**Kick-off: presser foot for wide stitches**

Our household sewing machines now sew decorative stitches 9 mm wide. Owners need a presser foot for them that also tells the machine it is fitted. It will come with several machines and be sold alone: 60,000 a year.

**Use**
- It presses the cloth on the feed dogs with 20 to 50 N, sometimes all under one side, where a hem lies. Cloth drags it with up to 15 N, forwards or backwards.
- Needles up to size 120 (1.2 mm) must pass over the full 9 mm.
- It must keep lying on the cloth over a 4 mm seam, under its front or its back.
- Dense stitching standing 0.25 mm proud must pass under it.
- The user must see the cloth around the needle, with marks for the needle's row and the stitch's middle, the latter within 0.3 mm.
- Raised, it must hang level without rattling and stay together under a 5 N downward pull. A 15 N finger push on the front must not damage it.
- It must hold a seam guide's rod, 2.5 to 3 mm thick, crosswise against a 20 N push along the rod, set without tools.
- Its number must be readable from the front.
- The area on the cloth is at most 21 mm wide and 34 mm long. Mass: 25 g at most.
- Indoor use, with lint.

**Machine interface, from the needle and the cloth**
- Cone: axis 14 mm back, 5.6 mm across at the foot's top face, 40.5 mm up; it narrows downwards 1 in 3 on diameter and ends 12 mm lower.
- Two lugs 3.2 mm high, with a 3 mm gap, centred 8.2 mm back.
- Clamp tab: 4 mm wide, reaching 7.4 mm left, underside 38.2 mm up, lifted with 100 N.
- Light comes down 9.6 mm right and 10.8 mm back, and must return upwards at 16 mm back. The sensor is 12 mm above the top face. The foot gets no power.

We make small metal and plastic parts. Our rolling tools form threads, but not coarse grip teeth.

## Design

**What governs the design**

The worst presser load is 50 N on one side. The seam sets the movement, the 9 mm stitch sets the opening, and the light path sets the head. Positions below are from the needle and the cloth.

**Design decisions**

1. **The sole rocks on the shank.** A rigid foot with 4 mm under its front lifts its back off the feed dogs. A sole at the full 34 mm length, with the same upturned ends, would have about 22 mm of flat underside and would still need to tilt 10°. I make it 30.4 mm long with 18.6 mm flat. At 15° that spans 18.6 × sin 15° = 4.8 mm. The pivot is 3.8 mm behind the needle, close to the middle of the flat (3.4 mm), so front and back press about equally.

2. **The sole is clear polycarbonate.** A metal sole is stronger, but hides the seam line. Acrylic is as clear, but breaks more easily when the toes are knocked. The plate is 2.2 mm thick and 19 mm wide, which holds the hinge walls and the side marks. Three marks, 0.7 mm wide and 0.2 mm deep, show the needle's row and the stitch's middle.

3. **The needle slot is 11 × 3.7 mm.** At 10.5 mm, size 120 would clear the slot's ends by 0.05 mm with the side play taken up, and by nothing if the sole also skewed. A needle that hits the sole can break and fly. The wider slot leaves more cloth unsupported and narrows the posts that take the drag. The slot flares downwards because its edges swing towards the needle as the sole rocks. At 15° they stay 0.94 mm from the needle's axis. A relief 0.3 mm deep and 9.8 mm wide lets dense stitches pass. Behind the slot alone, it would serve only cloth that feeds away from the user, so it also runs ahead of the slot to the upturned toes. That leaves less of the sole to hold the cloth in front of the needle.

4. **Two cast stubs drop into open seats.** Closed holes would need the sole's walls spread by more than 2 mm each to get the stubs in. The stubs are 2.5 mm across, with a flat 0.6 mm above the axis and a 0.2 mm root fillet.
   - With 50 N at one stub's end, 2.65 mm from the fillet, the stress is 50 × 2.65 / 0.905 mm³ = 146 MPa.
   - With the hem at the sole's very edge, leverage raises the load to 59 N and the stress to 173 MPa. Die-cast zinc yields at about 220 MPa.
   - A glass-filled nylon shank would be lighter, but this stress is close to its breaking strength.

5. **One strip spring retains, levels and quiets the sole.** Two coil springs would add a piece and need room above the stubs. The strip is 0.25 mm thick, with two legs 1.55 mm wide under bridges in the sole.
   - The stubs lift each leg by about 0.65 mm. With a 6.5 mm arm and a 6 mm back span, the force is 3EI × 0.65 / (6.5² × 12.5) = 1.5 N.
   - The legs press on the stubs' flats, which are 2.2 mm wide. At 15° the levelling arm is 0.90 mm, against friction arms of 1.25 and 0.86 mm. The sole therefore returns at any friction below 0.90 / 2.11 = 0.43.
   - The stress is about 600 MPa at rest and an estimated 1,100 MPa at the end of the swing. Full-hard stainless strip may not bear that, so I use tempered carbon steel.

6. **A keel in a blind groove ends the swing.** Its flanks slope at 15°, so at each stop one lies almost flat against a groove wall. The groove is closed below, so no edge reaches the cloth.

7. **The shank is slim.** Carrying the head's 18 mm width down to the sole, only 8 mm deep, would take about 32 g of zinc. A stem 5.8 mm wide leans forward 14° to join the cone to the pivot, and leaves the view open.

8. **A prism returns the light.** Two nickel-plated mirrors reflect about 60% each, so only a third of the light would come back, and it would still spread. Inside acrylic, light is totally reflected beyond 42°, so 45° faces work without a coating. The margin is small, so the beam must be nearly parallel. A lens of 5.8 mm radius focuses at 5.8 / 0.49 = 12 mm, about the sensor's distance. The prism rests on its rim, with 0.21 mm of air behind the 45° faces.

9. **A thumbscrew clamps the guide rod.** A spring catch would give fixed positions or a weak grip. The 3.1 mm cross hole lies behind the stem's own section. An M3 screw at 0.2 N·m presses with about 0.2 / (0.2 × 0.003) = 330 N. At a friction of 0.15 the hole's wall alone holds 50 N.

10. **The number goes on a white label.** It is 0.15 mm thick in a 0.2 mm recess on the stem's front, so its edges lie below the surface. Its black digits are 2.8 mm high and stand one above the other, 3.2 mm apart. Four take 3 × 3.2 + 2.8 = 12.4 mm of its 13.2 mm straight length.

**Making 60,000 a year**

- **Shank:** zinc die casting, parted down its middle, with 1° of draft and slides for the socket, prism box and label recess. The socket is cast with 0.25 mm of stock and bored. The guide hole is drilled and the thread tapped. Tumbled and nickel plated.
- **Sole:** injection moulded, gated at the heel. A slide with two blades forms the spring's tunnels.
- **Spring:** progressive die, from tempered strip. Bend radii are at least four thicknesses. Tumbled and blackened.
- **Prism:** moulded, parted under the rim. The gate is on the hidden flat between the 45° faces, where the piece is thick.
- **Thumbscrew:** cold headed, thread rolled, nickel plated. Its coarse teeth are hobbed, since our rolling tools can't form them.
- **Label:** cut from printed adhesive film on a steel-rule die.
- **Bought:** strip, wire, resin, zinc, printed film and glue.

**Assembly**

1. Hold the shank upright in a fixture.
2. Glue the prism in at its rim, lenses up. One rounder corner lets it fit only one way round.
3. Lay the stubs in the sole's seats.
4. Push the spring in from the heel. Its upturned tips ride over the stubs, and its web snaps down behind a 0.5 mm lip.
5. Run in the thumbscrew.
6. Check rocking, needle clearance and sensor response. Stick on the label.

**Check against the brief**

- **50 N on one side:** met for a steady load. The stub sees 173 MPa, and only the skin of its root fillet may reach yield. Fatigue isn't shown: die-cast zinc bears only about 50 MPa for good, so the load's swing per stitch must be measured. Too much calls for a steel pin. One seat sees 59 / (2.6 × 2.5) = 9 MPa on average.
- **15 N drag:** met for a single pull. On one post alone it gives about 12 MPa, but over millions of stitches polycarbonate bears only about 7 MPa, so the posts must be thickened forwards, beside the slot.
- **Needles:** met. With size 120 at the full 9 mm, (11 − 10.2) / 2 − 0.15 = 0.25 mm stays free at each end of the slot after play and skew. Front to back, size 120 clears by an estimated 0.2 mm with all play taken up.
- **4 mm seam:** met for a seam that comes in from the front, 4.8 mm. Missed for one fed in from the back: it butts against a heel turned up by only 1.8 mm. A heel above 4 mm would block the spring's way in, so before release I ask the buyer: must such seams also be sewn backwards? If so, another way in for the spring has to be worked out; the model has neither that nor the higher heel.
- **Dense stitches:** met whichever way the cloth feeds, with 0.3 mm for stitches 0.25 mm proud.
- **View and marks:** view met through the clear sole, with the shank 1.7 mm behind the needle. Side play and skew move the middle mark by up to 0.23 mm. Whether boring and moulding keep to the other 0.07 mm has to be worked out; if not, the keel needs less play.
- **Level and quiet when raised:** level up to a friction of 0.43; rattle to be tested, as is lint in the keel's groove, which may need an outlet.
- **5 N pull:** met. The sole sinks about 0.4 mm under a central pull. With the pull to one side, the tunnel's roof stops the leg after about 0.5 mm, so the sole stays on.
- **15 N on the toes:** to be tested. The moment is 15 × 15.9 = 240 N·mm, or at least 76 N on the keel. Local stress in the groove is estimated near polycarbonate's yield. The sole also twists, which may cut the needle's clearance to 0.1 mm. If the groove yields, its walls must be thickened.
- **Guide rod:** met, 50 N against 20 N. A 2.5 mm rod is gripped 0.95 mm before the knob seats.
- **Number:** met for up to four digits. Seen from 500 mm, 2.8 mm spans 2.8 / 500 rad = 19 minutes of arc; a normal eye can read 5.
- **Size and mass:** met, 19 × 30.4 mm of 21 × 34 mm, and 20.1 g of 25 g.
- **Clamp tab:** met for a short pull. 100 N at its very end gives 100 × 2.8 / 3.3 = 85 MPa. The clamp pulls lastingly, though, and zinc creeps: that is still to be calculated, and the sharp root under the tab needs a fillet.
- **Cone, lugs and tab:** met, drawn to the interface. The cored hole is 13.5 mm deep for the 12 mm cone.
- **Light signal:** to be tested on a machine, also with lint on the lenses; they are on top, where it can be wiped off.

Two more points stay open. The head is solid round the socket and will be porous inside, so boring removes only 0.25 mm of skin. Trial castings must show whether pores reach the bore; if so, the head needs coring out. The cone can also stick: at a friction of 0.2, pulling the foot off after 100 N of clamping and 50 N of presser load takes about 150 × (0.2 − 1/6) / (0.2 + 1/6) = 14 N. The buyer has yet to say whether owners may need that force.

design.py (build123d, millimetres) builds the pieces and their assembly, and ends with product, the parts list, where each made piece names the folder of its shop programs. Its other words: bodies: what moves as one, the first standing still; joins: how the copies of a body hold; joints: a tree, each at 0 in the pose drawn; holds_by: the pair that keeps a setting, or hand, or load; flexible: thin and springy; stops: copies that meet at the end of a range; order: each copy with the way it comes from, and how far; show: about six seconds of the product at work; stands: false if it is held, hung or bolted down; mounted: what a wall, door or bench holds; comes_out: pulls right out; bends: pressed aside as the other moves; part_of: the larger machine; carries: the load of its use; yearly: how many are made in a year; spec: the ratings, loads, sizes and flows of such a product.

FILE: design.py
"""Coded presser foot with a clear, rocking sole, for a 9 mm stitch width."""
from math import cos, radians, sin, tan

from build123d import *

# The needle goes down at x = y = 0 and the toes point to -y. Outlines are lists of corners (u, v, radius).
DRAFT = 1
K_FACTOR = 0.5
DOWN = (Align.CENTER, Align.CENTER, Align.MAX)

# Hinge: two stubs carry the presser load, and a keel in a blind groove centres the sole and ends its swing
PIVOT_Y, PIVOT_Z = 3.8, 4.6
STUB_END, PLAY = 7, 0.1
STUB_D, STUB_FILLET = 2.5, 0.2  # one stub bears the whole presser load when a hem lies under one side of the sole
STUB_FLAT = 0.6  # above the axis: so wide a flat lets the spring level the sole against dry friction
BALL_R, BALL_Z = 2, 4.2  # the ball under the barrel swings clear in a dish
ROCK = 15  # each way, enough for a 4 mm seam
GROOVE_FRONT, GROOVE_BACK, GROOVE_Z, STOP_Z = 3.6, 6.1, 1.3, 3.3  # the ridge behind the groove also catches the shoe
KEEL_FRONT_DEPTH, KEEL_BACK_DEPTH = 3.15, 2.9  # under the pivot

# Hinge spring: its web rests on the heel, its hump under the bridges, its legs on the stubs' flats
STRIP, SPRING_HALF, LEG_W, WEB_W = 0.25, 6, 1.55, 2.6
HUMP_Y, HUMP_R, BACK_L, LEG_L = 10.3, 2, 6, 7.4
BACK_SLOPE, LEG_SLOPE, PRELOAD = 23.5, 6.5, 6  # degrees; each leg presses with 1.5 N
TIP_L, TIP_R, TIP_BEND = 0.7, 1, 30  # the upturned tips lead the legs onto the stubs
HUMP_Z = PIVOT_Z + (STUB_FLAT - HUMP_R) / cos(radians(LEG_SLOPE)) + (HUMP_Y - PIVOT_Y) * tan(radians(LEG_SLOPE))
SPRING_BEND = BACK_SLOPE + LEG_SLOPE
SPRING_AT = Pos(0, HUMP_Y, HUMP_Z) * Rot(-BACK_SLOPE, 0, 0) * Plane((0, 0, HUMP_R + STRIP), (0, -1, 0), (0, 0, -1)).location
WEB_BACK = (SPRING_AT * Pos(-BACK_L, 0, STRIP)).position
WEB_FRONT = (SPRING_AT * Pos(WEB_W - BACK_L, 0, STRIP)).position

# Sole
SOLE_HALF, PLATE, TOE_Y, HEEL_Y, CORNER_R = 9.5, 2.2, -12.1, 18.4, 1.2
SOLE_UNDER = [(-12.8, 5.1, 0), (-8.4, 0, 5.5), (14.5, 0, 8), (20, 2.5, 0)]
SOLE_TOP = [(20, 4.1, 0), (14, PLATE, 10), (-8.4, PLATE, 3.5), (-11.5, 5.7, 1), (-12.8, 5.7, 0)]
NOTCH_HALF, NOTCH_Y = 3.2, -7.9
SLOT_W, SLOT_FRONT, SLOT_BACK, SLOT_Z = 11, -2, 1.7, 1.4  # size 120 clears its ends even if the sole skews
RAMP_Y, SILL_FRONT, SILL_BACK, SILL_Z = -6.5, 1.9, 8, 2.6
RELIEF_W, RELIEF_DEPTH = 9.8, 0.3  # lets dense stitches pass under the sole
# (z, width, front, back) of the slot's underside: it flares for the needle, and ramps lead the stitches into the relief both ways
SLOT_FLARE = [(SLOT_Z, SLOT_W, SLOT_FRONT, SLOT_BACK), (0.9, 11.05, -2.15, 1.85), (RELIEF_DEPTH, 11.1, -2.8, 2.9), (-0.1, 11.7, -3.4, 3.6)]
WALL_IN, WALL_OUT, BAY_HALF, BRIDGE_BACK, POST_STEP_Z = 4.4, 7.6, 6.3, 11, 4.9
WALL_SIDE = [(0.5, 1, 0), (0.5, PLATE, 0), (1.3, PLATE, 0.7), (1.4, 4.3, 0.8), (2.2, 5.5, 0.5), (4.4, 5.5, 0), (4.4, 6.5, 0),
             (9.8, 9.1, 5), (16.7, 6, 0.5), (17.4, 2.6, 0), (14, 1, 0)]
TUNNEL_Z, ROOF_Z = 3.9, HUMP_Z + HUMP_R + STRIP
# (y, floor, roof) of the way that leads a spring leg onto its stub and limits its lift
TUNNEL = [(BRIDGE_BACK, TUNNEL_Z, ROOF_Z), (6.5, 4.9, ROOF_Z - 0.04), (5, 5.2, 6.1)]
LIP_BACK, RIB_W, RIB_L = 18, 7, 1.2  # the spring's web snaps down between the heel's lip and a rib that guards its edge
MARK_W, MARK_DEPTH = 0.7, 0.2
SIDE_MARK_X, SIDE_MARK_L, MID_MARK_Y, MID_MARK_L = 7.8, 2.4, -3.5, 3.6

# Shank: socket, lugs and tab mate with the sewing machine's own cone mount
TOP, HEAD_HALF, STEM_HALF, SHOE_HALF, EDGE_R = 40.5, 4.6, 2.9, 4.15, 0.35
CONE_Y, CONE_D, MOUTH_D, MOUTH_DEPTH = 14, 5.6, 6.5, 0.4
CONE_TAPER, CONE_DEPTH, CONE_STOCK = 1 / 3, 7.5, 0.25
CORE_D, CORE_DEPTH = 3, 13.5  # the taper runs out into this cored hole, which clears the cone's tip
LUG_X, LUG_Y, LUG_W, LUG_L, LUG_H = 2.45, 8.2, 1.9, 2.2, 3.2
TAB_END, TAB_W, TAB_T = 7.4, 4, 2.3
RIM_Y, RIM_BACK, RIM_T, RIM_END = 6.4, 8, 1.1, 13.7
LEAN, NECK_Z, KNEE_Y, KNEE_Z, KNEE_R, KNEE_TURN = 14, 24, 6.8, 7.3, 5, 45
NECK_Y = KNEE_Y + (NECK_Z - KNEE_Z) * tan(radians(LEAN))
STEM_FACE = [(6.5, 41.5, 0), (NECK_Y, NECK_Z, 7), (KNEE_Y, KNEE_Z, KNEE_R),
             (0, KNEE_Z - KNEE_Y / tan(radians(LEAN + KNEE_TURN)), 0), (0, 0, 0), (25, 0, 0), (25, 41.5, 0)]
STEM_FRONT = [(-HEAD_HALF, TOP, 0), (-HEAD_HALF, 33, 20), (-STEM_HALF, 22, 20), (-STEM_HALF, 4.5, 0),
              (STEM_HALF, 4.5, 0), (STEM_HALF, 29, 3), (HEAD_HALF, 33, 3), (HEAD_HALF, TOP, 0)]
STEM_SIDE = [(3.4, 42, 0), (3.4, 3, 0), (9.3, 3, 0), (11.2, 11, 20), (15.6, 25, 8), (20.4, 30.2, 5), (22, 37, 10), (22, 42, 0)]
BOX_TOP, BOX_END, BOX_BOTTOM = 40.1, 13.5, 27.9
BOX_FRONT = [(0, BOX_TOP, 0), (0, 25, 0), (STEM_HALF, 25, 0), (STEM_HALF, BOX_BOTTOM, 1.6),
             (12.2, BOX_BOTTOM + 0.15, 1.3), (BOX_END, 33, 10), (BOX_END, BOX_TOP, 0)]
BOX_SIDE = [(4, 42, 0), (4, 24, 0), (13, 24, 0), (19.8, 37, 6), (19.8, 42, 0)]  # its sloping back
SHOE_FRONT = [(-STEM_HALF, 10.2, 0), (-STEM_HALF, 9.1, 0.9), (-SHOE_HALF, 8.6, 0.6), (-SHOE_HALF, 0, 0),
              (SHOE_HALF, 0, 0), (SHOE_HALF, 8.6, 0.6), (STEM_HALF, 9.1, 0.9), (STEM_HALF, 10.2, 0)]
SHOE_Z = 4.5
SHOE_SIDE = [(4.7, 11, 0), (4.7, SHOE_Z, 0), (7.5, SHOE_Z, 0), (11.2, 6.8, 1), (11.2, 8.8, 0.5), (9.5, 11, 0)]
NOSE_Y, NOSE_BOTTOM, NOSE_TOP, ROLL_Y, ROLL_Z, ROLL_R, ROLL_W = 1.9, 3.05, 5, 3, 4.4, 1.3, 6
GUIDE_Y, GUIDE_Z, GUIDE_D = 15.7, 15.6, 3.1  # takes a seam guide's rod of 2.5 to 3
BOSS_HALF, BOSS_H, BOSS_L = 2.6, 2.5, 3.6
SPIGOT_D, BOSS_END = 4.8, 5.5  # room for 1.2 diameters of thread behind the guide hole
BOSS_SIDE = [(-5, 3.6, 0), (-5, -4.6, 0), (-2.2, -BOSS_H, 3), (BOSS_L, -BOSS_H, 1.2), (BOSS_L, BOSS_H, 1.2), (-2.5, BOSS_H, 2)]
GUIDE_AT = Pos(0, GUIDE_Y, GUIDE_Z) * Rot(-LEAN, 0, 0)
THREAD_AT = GUIDE_AT * Pos(0, BOSS_END, 0) * Rot(-90, 0, 0)

# Prism: it rests on a ledge, with air under its two reflecting faces
PRISM_AT = Pos(8.7, 13.4, 38.9)
PRISM_W, PRISM_L, PRISM_T, PRISM_R, GLUE_GAP = 7.6, 10.3, 1.2, 0.8, 0.15
KEY_R = 2.5  # one corner is rounder, so that it fits only one way round
LENS_X, LENS_PITCH, LENS_D, LENS_RISE = 0.9, 5.2, 6.2, 0.9
WEDGE_W, WEDGE_L = 4.4, 8.9  # two 45 degree faces send the light back
LAND_L, LAND_X = 1.3, LENS_X - 0.3  # the flat between them takes the gate, whose stub hangs free in the pocket
WEDGE_H = (WEDGE_L - LAND_L) / 2
LEDGE = 0.4
# (place, width, length) of the pocket under the prism
POCKET = [(PRISM_AT, PRISM_W - 2 * LEDGE, PRISM_L - 2 * LEDGE), (Pos(8.7, 13.2, 34), 6.6, 7.6), (Pos(8.5, 12.5, 28.9), 6, 3.6)]

# Label
FILM, LABEL_W, LABEL_L, LABEL_TURN, LABEL_R = 0.15, 3.8, 13.2, 32, 0.7
RECESS_W, RECESS_DEPTH, RECESS_BOTTOM, RECESS_TOP = 4.2, 0.2, 5.9, 22.6
LABEL_BEND_R = KNEE_R + RECESS_DEPTH - FILM
LABEL_AT = (Pos(0, KNEE_Y, KNEE_Z) * Rot(-LEAN, 0, 0)
            * Plane((0, RECESS_DEPTH, KNEE_R * tan(radians(KNEE_TURN / 2))), (0, 0, -1), (0, -1, 0)).location)

# Thumbscrew
THREAD_D, PITCH, THREAD_L, SCREW_L = 3, 0.5, 5, 5.5  # ISO metric M3; its tip reaches the middle of the guide hole
BLANK_D, MOUTH_SINK = THREAD_D - 0.65 * PITCH, THREAD_D + 0.7
KNOB_T, KNOB_EDGE = 1.8, 0.4
TEETH, MODULE, FLANK, TOOTH_GAP = 25, 0.3, 25, 0.9
KNOB_D, TOOTH_DEPTH = (TEETH + 2) * MODULE, 2.25 * MODULE
SCREW_OUT = 360 * SCREW_L / PITCH
SCREW_AT = THREAD_AT * Pos(0, 0, -SCREW_L)
SCREW_AXIS = [0, cos(radians(LEAN)), -sin(radians(LEAN))]


def outline(corners):
    with BuildSketch() as sketch:
        with BuildLine():
            FilletPolyline([c[:2] for c in corners], radius=[c[2] for c in corners], close=True)
        make_face()
    return sketch.sketch


def tapered(plan, height, angle=DRAFT):
    """A plan drawn up from z = 0, with draft."""
    with BuildPart() as body:
        extrude(plan, height)
        draft(faces().filter_by(Plane.XY, reverse=True), Plane.XY, angle)
    return body.part


def drafted(side, half):
    """A side view drawn out both ways from the die's parting at x = 0."""
    with BuildPart() as body:
        add(tapered(outline(side), half))
        mirror(about=Plane.XY)
    return Plane.YZ * body.part


def cast_body(front, side, back_radius=0):
    """What a front view and a side view have in common, with its back edges rounded."""
    with BuildPart() as body:
        add(drafted(side, RIM_END))
        extrude(Plane.XZ * outline(front), 25, dir=(0, 1, 0), mode=Mode.INTERSECT)
        if back_radius:
            upright = edges().filter_by(Axis.Z).filter_by(lambda e: abs(e.center().X) > 1)
            fillet(upright.group_by(Axis.Y)[-1], back_radius)
    return body.part


def allowance(thickness, radius, angle):
    return radians(angle) * (radius + K_FACTOR * thickness)


def bent(flat, thickness, radius, angle, at=0):
    """A flat piece, bent from x = at on: upward, or downward if the angle is negative."""
    start = Plane.YZ.offset(at)
    axis = Axis((at, 0, thickness + radius), (0, -1, 0)) if angle > 0 else Axis((at, 0, -radius), (0, 1, 0))
    tip = split(Pos(-allowance(thickness, radius, abs(angle)), 0, 0) * flat, start, Keep.TOP)
    with BuildPart() as strip:
        add(flat)
        split(bisect_by=start, keep=Keep.BOTTOM)
        revolve(faces().filter_by(Plane.YZ).group_by(Axis.X)[-1], axis, abs(angle))
        add(tip.rotate(axis, abs(angle)))
    return strip.part


def keyed(width, length, radius):
    """Plan of the prism and of its seat."""
    x, y = width / 2, length / 2
    return outline([(-x, -y, KEY_R), (x, -y, radius), (x, y, radius), (-x, y, radius)])


def cone_r(depth):
    return (CONE_D - depth * CONE_TAPER) / 2


def label_recess():
    """The recess in the stem, open toward the front."""
    with BuildPart() as recess:
        with BuildSketch(Plane.XZ.offset(-NECK_Y - 1)):
            with Locations((0, (RECESS_TOP + RECESS_BOTTOM) / 2)):
                RectangleRounded(RECESS_W, RECESS_TOP - RECESS_BOTTOM, LABEL_R)
        extrude(amount=30)
        with BuildSketch(Plane.YZ):
            add(outline(STEM_FACE))
            offset(amount=-RECESS_DEPTH)
        extrude(amount=RECESS_W, both=True, mode=Mode.SUBTRACT)
    return recess.part


def stubs():
    """Both stubs about the x axis, with a fillet where they leave the barrel and a flat on top."""
    r = STUB_D / 2
    with BuildPart() as pivot:
        with BuildSketch():
            Rectangle(STUB_END, r, align=Align.MIN)
            Rectangle(SHOE_HALF + STUB_FILLET, r + STUB_FILLET, align=Align.MIN)
            with Locations((SHOE_HALF + STUB_FILLET, r + STUB_FILLET)):
                Circle(STUB_FILLET, mode=Mode.SUBTRACT)
        revolve(axis=Axis.X)
        mirror(about=Plane.YZ)
        split(bisect_by=Plane.XY.offset(STUB_FLAT), keep=Keep.BOTTOM)
    return pivot.part


def shank_casting():
    """The shank as cast, with stock on the socket's wall."""
    rock, lean = tan(radians(ROCK)), tan(radians(DRAFT))
    front, back = (PIVOT_Y + (y - PIVOT_Y) / cos(radians(ROCK)) for y in (GROOVE_FRONT, GROOVE_BACK))
    keel_front = [(front + depth * rock, PIVOT_Z - depth, 0.3) for depth in (PIVOT_Z - NOSE_BOTTOM, KEEL_FRONT_DEPTH)]
    keel_back = [(back - depth * rock, PIVOT_Z - depth, 0.3) for depth in (KEEL_BACK_DEPTH, 0.6)]
    barrel = [(NOSE_Y, NOSE_TOP, 0.7), (NOSE_Y, NOSE_BOTTOM, 0.8), *keel_front, *keel_back, (SILL_BACK, SHOE_Z + 0.2, 0), (SILL_BACK, NOSE_TOP, 0)]
    rim = [(-HEAD_HALF, RIM_Y + HEAD_HALF * lean, 0.5), (0, RIM_Y, 0), (RIM_END, RIM_Y + RIM_END * lean, 0.5),
           (RIM_END, RIM_BACK, 0.5), (-HEAD_HALF, RIM_BACK, 0)]
    tab = Box(TAB_END - STEM_HALF, TAB_W, TAB_T, align=(Align.MIN, Align.CENTER, Align.MAX))
    lug = tapered(RectangleRounded(LUG_W, LUG_L, 0.6), LUG_H, 2 * DRAFT)
    roll = Cylinder(ROLL_R, ROLL_W, rotation=(0, 90, 0))
    boss = drafted(BOSS_SIDE, BOSS_HALF)
    seat = tapered(keyed(PRISM_W + 2 * GLUE_GAP, PRISM_L + 2 * GLUE_GAP, PRISM_R), 2 * PRISM_T, -DRAFT)
    core = tapered(Circle(CORE_D / 2), CORE_DEPTH, -DRAFT)
    pivot = stubs()
    with BuildPart() as shank:
        # stem, prism box and shoe share one front face
        add(cast_body(STEM_FRONT, STEM_SIDE, 1.6))
        add(cast_body(BOX_FRONT, BOX_SIDE, 1))
        add(cast_body(SHOE_FRONT, SHOE_SIDE))
        add(drafted(STEM_FACE, RIM_END), mode=Mode.INTERSECT)
        fillet([edges().sort_by_distance((x, RIM_Y, TOP - 3))[0] for x in (-HEAD_HALF, BOX_END)], EDGE_R)
        # rim, locating lugs and clamp tab
        extrude(Pos(0, 0, TOP - RIM_T) * outline(rim), RIM_T)
        fillet(edges().group_by(Axis.Z)[-1], EDGE_R)
        with Locations((-LUG_X, LUG_Y, TOP), (LUG_X, LUG_Y, TOP)):
            add(lug)
        fillet(edges().group_by(Axis.Z)[-1], 0.45)
        fillet(faces().filter_by(Plane.XY).sort_by(SortBy.AREA).filter_by_position(Axis.Z, TOP, TOP)[-1].inner_wires().edges(), 0.25)
        add(Pos(-TAB_END, CONE_Y, TOP) * tab.fillet(0.5, tab.edges()))
        # barrel with keel, roll, ball and flatted stubs
        add(drafted(barrel, SHOE_HALF))
        add(Pos(0, ROLL_Y, ROLL_Z) * roll.fillet(EDGE_R, roll.edges().filter_by(GeomType.CIRCLE)))
        with Locations((0, PIVOT_Y, BALL_Z)):
            Sphere(BALL_R, arc_size2=0, align=DOWN)
        add(Pos(0, PIVOT_Y, PIVOT_Z) * Rot(LEG_SLOPE, 0, 0) * pivot)
        # guide boss
        add(GUIDE_AT * boss.fillet(0.5, boss.faces().filter_by(Axis.X).edges()))
        with Locations(THREAD_AT):
            Cylinder(SPIGOT_D / 2, BOSS_END, align=DOWN)
        # socket, prism seat, pocket and label recess
        add(Pos(0, CONE_Y, TOP - CORE_DEPTH) * core.fillet(0.8, core.edges().sort_by(Axis.Z)[:1]), mode=Mode.SUBTRACT)
        with Locations((0, CONE_Y, TOP)):
            Cone(cone_r(CONE_DEPTH) - CONE_STOCK, cone_r(0) - CONE_STOCK, CONE_DEPTH, align=DOWN, mode=Mode.SUBTRACT)
            Cone(MOUTH_D / 2 - 0.2, MOUTH_D / 2, MOUTH_DEPTH, align=DOWN, mode=Mode.SUBTRACT)
        add(PRISM_AT * seat, mode=Mode.SUBTRACT)
        for place, width, length in POCKET:
            with BuildSketch(place):
                add(keyed(width, length, 0.5))
        loft(ruled=True, mode=Mode.SUBTRACT)
        fillet(edges(Select.LAST).group_by(Axis.Z)[0], EDGE_R)
        add(label_recess(), mode=Mode.SUBTRACT)
    return shank.part


def make_shank():
    casting = shank_casting()
    with BuildPart() as shank:
        add(casting)
        with Locations((0, CONE_Y, TOP)):
            Cone(cone_r(CONE_DEPTH), cone_r(0), CONE_DEPTH, align=DOWN, mode=Mode.SUBTRACT)
        with Locations(GUIDE_AT):
            Cylinder(GUIDE_D / 2, 2 * SHOE_HALF, rotation=(0, 90, 0), mode=Mode.SUBTRACT)
        with Locations(THREAD_AT):
            CounterSinkHole(THREAD_D / 2, MOUTH_SINK / 2, BOSS_END, 90)
    return shank.part


def spring_tunnel():
    """The way of the right spring leg under its bridge."""
    with BuildPart() as tunnel:
        for y, floor, roof in TUNNEL:
            narrower = (BRIDGE_BACK - y) * tan(radians(DRAFT / 2))
            with BuildSketch(Plane.XZ.offset(-y)):
                with Locations((BAY_HALF - narrower, floor)):
                    Rectangle(BAY_HALF - WALL_IN + 0.5 - 2 * narrower, roof - floor, align=(Align.MAX, Align.MIN))
        loft(ruled=True)
    return tunnel.part


def spring_bay(end):
    """Plan of the room for that leg, from the bridge back to y = end."""
    flare = (end - BRIDGE_BACK) * tan(radians(DRAFT))
    return outline([(WALL_IN - 0.5, BRIDGE_BACK, 0), (BAY_HALF, BRIDGE_BACK, 0), (BAY_HALF + flare, end, 0), (WALL_IN - 0.5, end, 0)])


def side_wall():
    """The sole's right wall, with its bridge, the stub's seat and the post ahead of it."""
    footprint = tapered(Pos(WALL_IN, 0) * Rectangle(WALL_OUT - WALL_IN, HEEL_Y, align=Align.MIN), 10, DRAFT / 2)
    with BuildPart() as wall:
        extrude(Plane.YZ * outline(WALL_SIDE), SOLE_HALF)
        add(footprint, mode=Mode.INTERSECT)
        fillet([e for y in (0, BRIDGE_BACK) for e in edges().filter_by(GeomType.ELLIPSE).sort_by_distance((BAY_HALF, y, 9))[:2]], 0.3)
        with BuildSketch(Plane.YZ):
            with Locations((PIVOT_Y, PIVOT_Z + PLAY + STUB_D)):
                SlotCenterToCenter(2 * STUB_D, STUB_D + 2 * PLAY, rotation=90)
        extrude(amount=SOLE_HALF, mode=Mode.SUBTRACT)
        with Locations((BAY_HALF, PIVOT_Y, POST_STEP_Z)):
            Box(BAY_HALF, PIVOT_Y, PLATE, align=(Align.MAX, Align.MAX, Align.MIN), mode=Mode.SUBTRACT)
        with Locations((STUB_END + PLAY, PIVOT_Y, PLATE)):
            Box(STUB_D, STUB_D + 2 * PLAY, PIVOT_Z, align=(Align.MIN, Align.CENTER, Align.MIN), mode=Mode.SUBTRACT)
        extrude(spring_bay(HEEL_Y), 10, mode=Mode.SUBTRACT)
        add(spring_tunnel(), mode=Mode.SUBTRACT)
    return wall.part


def slot_flare():
    """The needle slot from its narrowest place down to the cloth."""
    with BuildPart() as flare:
        for z, width, front, back in SLOT_FLARE:
            with BuildSketch(Pos(0, (front + back) / 2, z)):
                RectangleRounded(width, back - front, 0.3)
        loft(ruled=True)
    return flare.part

def make_sole():
    half = [(NOTCH_HALF, NOTCH_Y, 1), (NOTCH_HALF, TOE_Y, 1), (SOLE_HALF, TOE_Y, CORNER_R), (SOLE_HALF, HEEL_Y, CORNER_R)]
    plan = half + [(-x, y, r) for x, y, r in reversed(half)]
    hollow = [(RAMP_Y, PLATE, 0), (SLOT_FRONT, SLOT_Z, 0), (SLOT_BACK, SLOT_Z, 0), (SILL_FRONT, SILL_Z, 0), (RAMP_Y, SILL_Z, 0)]
    ramp = (PLATE - SLOT_Z) / (SLOT_FRONT - RAMP_Y)
    lip_y = WEB_BACK.Y + 2 * PLAY
    lip = [(lip_y - 1, PLATE, 0), (lip_y - 1, WEB_BACK.Z, 0), (lip_y, WEB_BACK.Z, 0), (lip_y, TUNNEL_Z, 0),
           (LIP_BACK, TUNNEL_Z, 0.3), (LIP_BACK, SILL_Z, 0)]
    rib = tapered(RectangleRounded(RIB_W, RIB_L, 0.4), WEB_FRONT.Z + 0.6 - SLOT_Z)
    groove = tapered(RectangleRounded(2 * (SHOE_HALF + PLAY), GROOVE_BACK - GROOVE_FRONT, 0.3), STOP_Z, -DRAFT / 2)
    wall = side_wall()
    with BuildPart() as sole:
        # plate with upturned toes and heel, and the relief under it
        add(tapered(outline(plan), 8))
        extrude(Plane.YZ * outline(SOLE_UNDER + SOLE_TOP), SOLE_HALF + 1, both=True, mode=Mode.INTERSECT)
        fillet(edges().filter_by(Axis.Y).group_by(Axis.Z)[0], 0.45)
        fillet(edges().filter_by(Axis.Y).group_by(Axis.Z)[-1], 0.3)
        with BuildSketch(Plane.XY.offset(RELIEF_DEPTH)):
            with Locations((0, TOE_Y)):
                Rectangle(RELIEF_W, HEEL_Y - TOE_Y, align=(Align.CENTER, Align.MIN))
        extrude(amount=-2 * RELIEF_DEPTH, taper=-30, mode=Mode.SUBTRACT)
        # sill and ridge, with the ball's dish and the keel's groove, and the hollow round the needle slot
        with Locations((0, 0, SILL_Z)):
            Box(SLOT_W, SILL_BACK, SILL_Z - SLOT_Z, align=(Align.CENTER, Align.MIN, Align.MAX))
        with Locations((0, SILL_BACK, SILL_Z)):
            Box(SLOT_W, SILL_BACK - GROOVE_BACK, STOP_Z - SILL_Z, align=(Align.CENTER, Align.MAX, Align.MIN))
        with Locations((0, PIVOT_Y, BALL_Z)):
            Sphere(BALL_R + 2 * PLAY, mode=Mode.SUBTRACT)
        add(Pos(0, (GROOVE_FRONT + GROOVE_BACK) / 2, GROOVE_Z) * groove.fillet(0.25, groove.edges().group_by(Axis.Z)[0]), mode=Mode.SUBTRACT)
        extrude(Plane.YZ * outline(hollow), SLOT_W / 2 + 0.1, both=True, mode=Mode.SUBTRACT)
        # walls, heel lip and rib
        add([wall, wall.mirror(Plane.YZ)])
        extrude(Plane.YZ * outline(lip), BAY_HALF + 0.5, both=True)
        add(Pos(0, WEB_FRONT.Y - PLAY - RIB_L / 2, SLOT_Z) * rib)
        # needle slot
        flare = slot_flare()
        add(flare, mode=Mode.SUBTRACT)
        extrude(flare.faces().sort_by(Axis.Z)[-1], PIVOT_Z, dir=(0, 0, 1), mode=Mode.SUBTRACT)
        # marks for the needle's row and the middle of the stitch
        with BuildSketch(Plane.XY.offset(PLATE)):
            with Locations((-SIDE_MARK_X, 0), (SIDE_MARK_X, 0)):
                RectangleRounded(SIDE_MARK_L, MARK_W, 0.2)
        with BuildSketch(Plane((0, MID_MARK_Y, PLATE - ramp * (MID_MARK_Y - RAMP_Y)), (1, 0, 0), (0, ramp, 1))):
            RectangleRounded(MARK_W, MID_MARK_L, 0.2)
        extrude(amount=MARK_DEPTH, both=True, mode=Mode.SUBTRACT)
    return sole.part


def leg_end():
    """Where the tips' bend starts in the flat."""
    return allowance(STRIP, HUMP_R, SPRING_BEND) + LEG_L


def spring_blank():
    tip, inner, web = leg_end() + allowance(STRIP, TIP_R, TIP_BEND) + TIP_L, SPRING_HALF - LEG_W, WEB_W - BACK_L
    half = [(-BACK_L, SPRING_HALF, 0.4), (tip, SPRING_HALF, 0.6), (tip, inner, 0.6), (web, inner, 0.5)]
    return half + [(x, -y, r) for x, y, r in reversed(half)]


def make_hinge_spring():
    tipped = bent(extrude(outline(spring_blank()), STRIP), STRIP, TIP_R, -TIP_BEND, leg_end())
    return bent(tipped, STRIP, HUMP_R, SPRING_BEND)


def label_blank():
    end, half = allowance(FILM, LABEL_BEND_R, LABEL_TURN) + LABEL_R + 0.1, LABEL_W / 2
    return [(-LABEL_L, -half, LABEL_R), (end, -half, LABEL_R), (end, half, LABEL_R), (-LABEL_L, half, LABEL_R)]


def make_label():
    return bent(extrude(outline(label_blank()), FILM), FILM, LABEL_BEND_R, LABEL_TURN)


def make_prism():
    lens_r = (LENS_D ** 2 / 4 + LENS_RISE ** 2) / (2 * LENS_RISE)
    rim = tapered(keyed(PRISM_W, PRISM_L, PRISM_R), 2 * PRISM_T)
    with BuildPart() as prism:
        # plate with two lenses
        Box(PRISM_W, PRISM_L, 2 * PRISM_T)
        with Locations([(LENS_X, y, PRISM_T + LENS_RISE - lens_r) for y in (-LENS_PITCH / 2, LENS_PITCH / 2)]):
            Sphere(lens_r, rotation=(90, 0, 0))
        add(rim, mode=Mode.INTERSECT)
        # reflecting wedge
        with BuildSketch(Pos(LENS_X, 0, 0)):
            Rectangle(WEDGE_W, WEDGE_L)
        with BuildSketch(Pos(LAND_X, 0, -WEDGE_H)):
            Rectangle(WEDGE_W - 0.8, LAND_L)
        loft()
    return prism.part


def screw_profile(threaded):
    """Half section (r, z) of the thumbscrew from its tip, before or after its thread is rolled."""
    major, neck, rim, top = THREAD_D / 2, BLANK_D / 2, KNOB_D / 2, SCREW_L + KNOB_T
    root = rim - TOOTH_DEPTH - 0.05
    thread = [(major, 0.4), (major, THREAD_L), (neck, THREAD_L)] if threaded else [(neck, 0.25)]
    return [(0, 0), (major - 0.4, 0), *thread, (neck, SCREW_L),
            (root, SCREW_L), (rim, SCREW_L + KNOB_EDGE), (rim, top - KNOB_EDGE), (root, top), (0, top)]


def make_thumbscrew():
    with BuildPart() as screw:
        with BuildSketch(Plane.XZ):
            Polygon(*screw_profile(threaded=True), align=None)
        revolve()
        with BuildSketch(Plane.XY.offset(SCREW_L)):
            with PolarLocations(KNOB_D / 2, TEETH, start_angle=180 / TEETH):
                Trapezoid(TOOTH_GAP, TOOTH_DEPTH, 90 - FLANK, rotation=90, align=(Align.CENTER, Align.MIN))
        extrude(amount=KNOB_T, mode=Mode.SUBTRACT)
    return screw.part


if __name__ == "__main__":
    assembly = Compound(children=[
        Location() * make_shank(),  # Shank-1
        Location() * make_sole(),  # Sole-1
        SPRING_AT * make_hinge_spring(),  # Hinge spring-1
        PRISM_AT * make_prism(),  # Prism-1
        SCREW_AT * make_thumbscrew(),  # Thumbscrew-1
        LABEL_AT * make_label(),  # Label-1
    ])

product = {
    "name": "Coded presser foot with clear sole",
    "yearly": 60000,
    "pieces": {
        "Shank": {"folder": "shank", "material": "zinc", "finish": "nickel",
                  "threads": [{"male": False, "d": THREAD_D, "pitch": PITCH, "from": list(THREAD_AT.position), "to": list(GUIDE_AT.position)}]},
        "Sole": {"folder": "sole", "material": "PC", "finish": "clear"},
        "Hinge spring": {"folder": "hinge_spring", "material": "spring steel", "finish": "blackened steel", "flexible": True},
        "Prism": {"folder": "prism", "material": "acrylic", "finish": "clear"},
        "Thumbscrew": {"folder": "thumbscrew", "material": "cold-heading steel C10C", "finish": "nickel",
                       "threads": [{"male": True, "d": THREAD_D, "pitch": PITCH, "from": [0, 0, 0], "to": [0, 0, THREAD_L]}]},
        "Label": {"folder": "label", "material": "PET", "finish": "white plastic"},
    },
    "bodies": {"shank": ["Shank-1", "Prism-1", "Label-1"], "sole": ["Sole-1", "Hinge spring-1"], "thumbscrew": ["Thumbscrew-1"]},
    "joins": [["Prism-1", "Shank-1", "glue"], ["Label-1", "Shank-1", "glue"], ["Hinge spring-1", "Sole-1", "snap"]],
    "joints": [
        # The cloth rocks the sole; when the foot is raised, the spring's legs on the stubs' flats bring it level
        {"name": "rock", "type": "hinge", "on": "shank", "moves": "sole", "at": [0, PIVOT_Y, PIVOT_Z], "axis": [-1, 0, 0],
         "range": [-ROCK, ROCK], "holds_by": ["Hinge spring-1", "Shank-1"]},
        # Tightened on a seam guide's rod, which is sold apart, or without one on its own knob
        {"name": "clamp", "type": "screw", "on": "shank", "moves": "thumbscrew", "at": list(GUIDE_AT.position), "axis": SCREW_AXIS,
         "pitch": PITCH, "range": [0, SCREW_OUT], "comes_out": True},
    ],
    "stops": [
        *[{"joint": "rock", "at": at, "between": ["Sole-1", "Shank-1"]} for at in (-ROCK, ROCK)],
        {"joint": "clamp", "at": 0, "between": ["Thumbscrew-1", "Shank-1"]},
    ],
    "bends": [["Hinge spring-1", "Shank-1"]],
    "order": [
        {"put": ["Shank-1"]},
        {"put": ["Prism-1"], "from": [0, 0, 1], "travel": 10},
        {"put": ["Sole-1"], "from": [0, 0, -1], "travel": 10},
        {"put": ["Hinge spring-1"], "path": [[0, 0, 0.3], [0, 18, 0]]},  # it flattens to pass over the lip, and snaps down
        {"put": ["Thumbscrew-1"], "from": SCREW_AXIS, "travel": 6},
        {"put": ["Label-1"], "from": [0, -1, 0], "travel": 10},
    ],
    "show": [
        {"move": {"clamp": 1080}, "seconds": 1.5},
        {"move": {"rock": ROCK}, "seconds": 1},
        {"move": {"rock": -ROCK}, "seconds": 1.5},
        {"move": {"rock": 0}, "seconds": 1},
        {"move": {"clamp": 0}, "seconds": 1},
    ],
    "carries": [{"on": ["Sole-1"], "newtons": 50, "way": [0, 0, 1]}],
    "spec": {"size": [None, None, 44], "loads": [
        {"on": "Sole-1", "newtons": 15, "way": [0, 1, 0]},  # drag of the cloth
        {"on": "Sole-1", "newtons": 5, "way": [0, 0, -1]},  # a pull on the raised sole
        {"on": "Shank-1", "newtons": 100, "way": [0, 0, 1], "at": [1 - TAB_END, CONE_Y, TOP - TAB_T]},  # the machine's clamp lever
        {"joint": "rock", "newton_metres": 0.25},  # a finger on the toes
        {"joint": "clamp", "newton_metres": 0.2},
    ]},
    "stands": False,
    "mounted": ["Shank-1"],  # only by its socket, wedged on the presser bar's cone; the lugs just keep it from turning
    "part_of": "sewing machine",
}
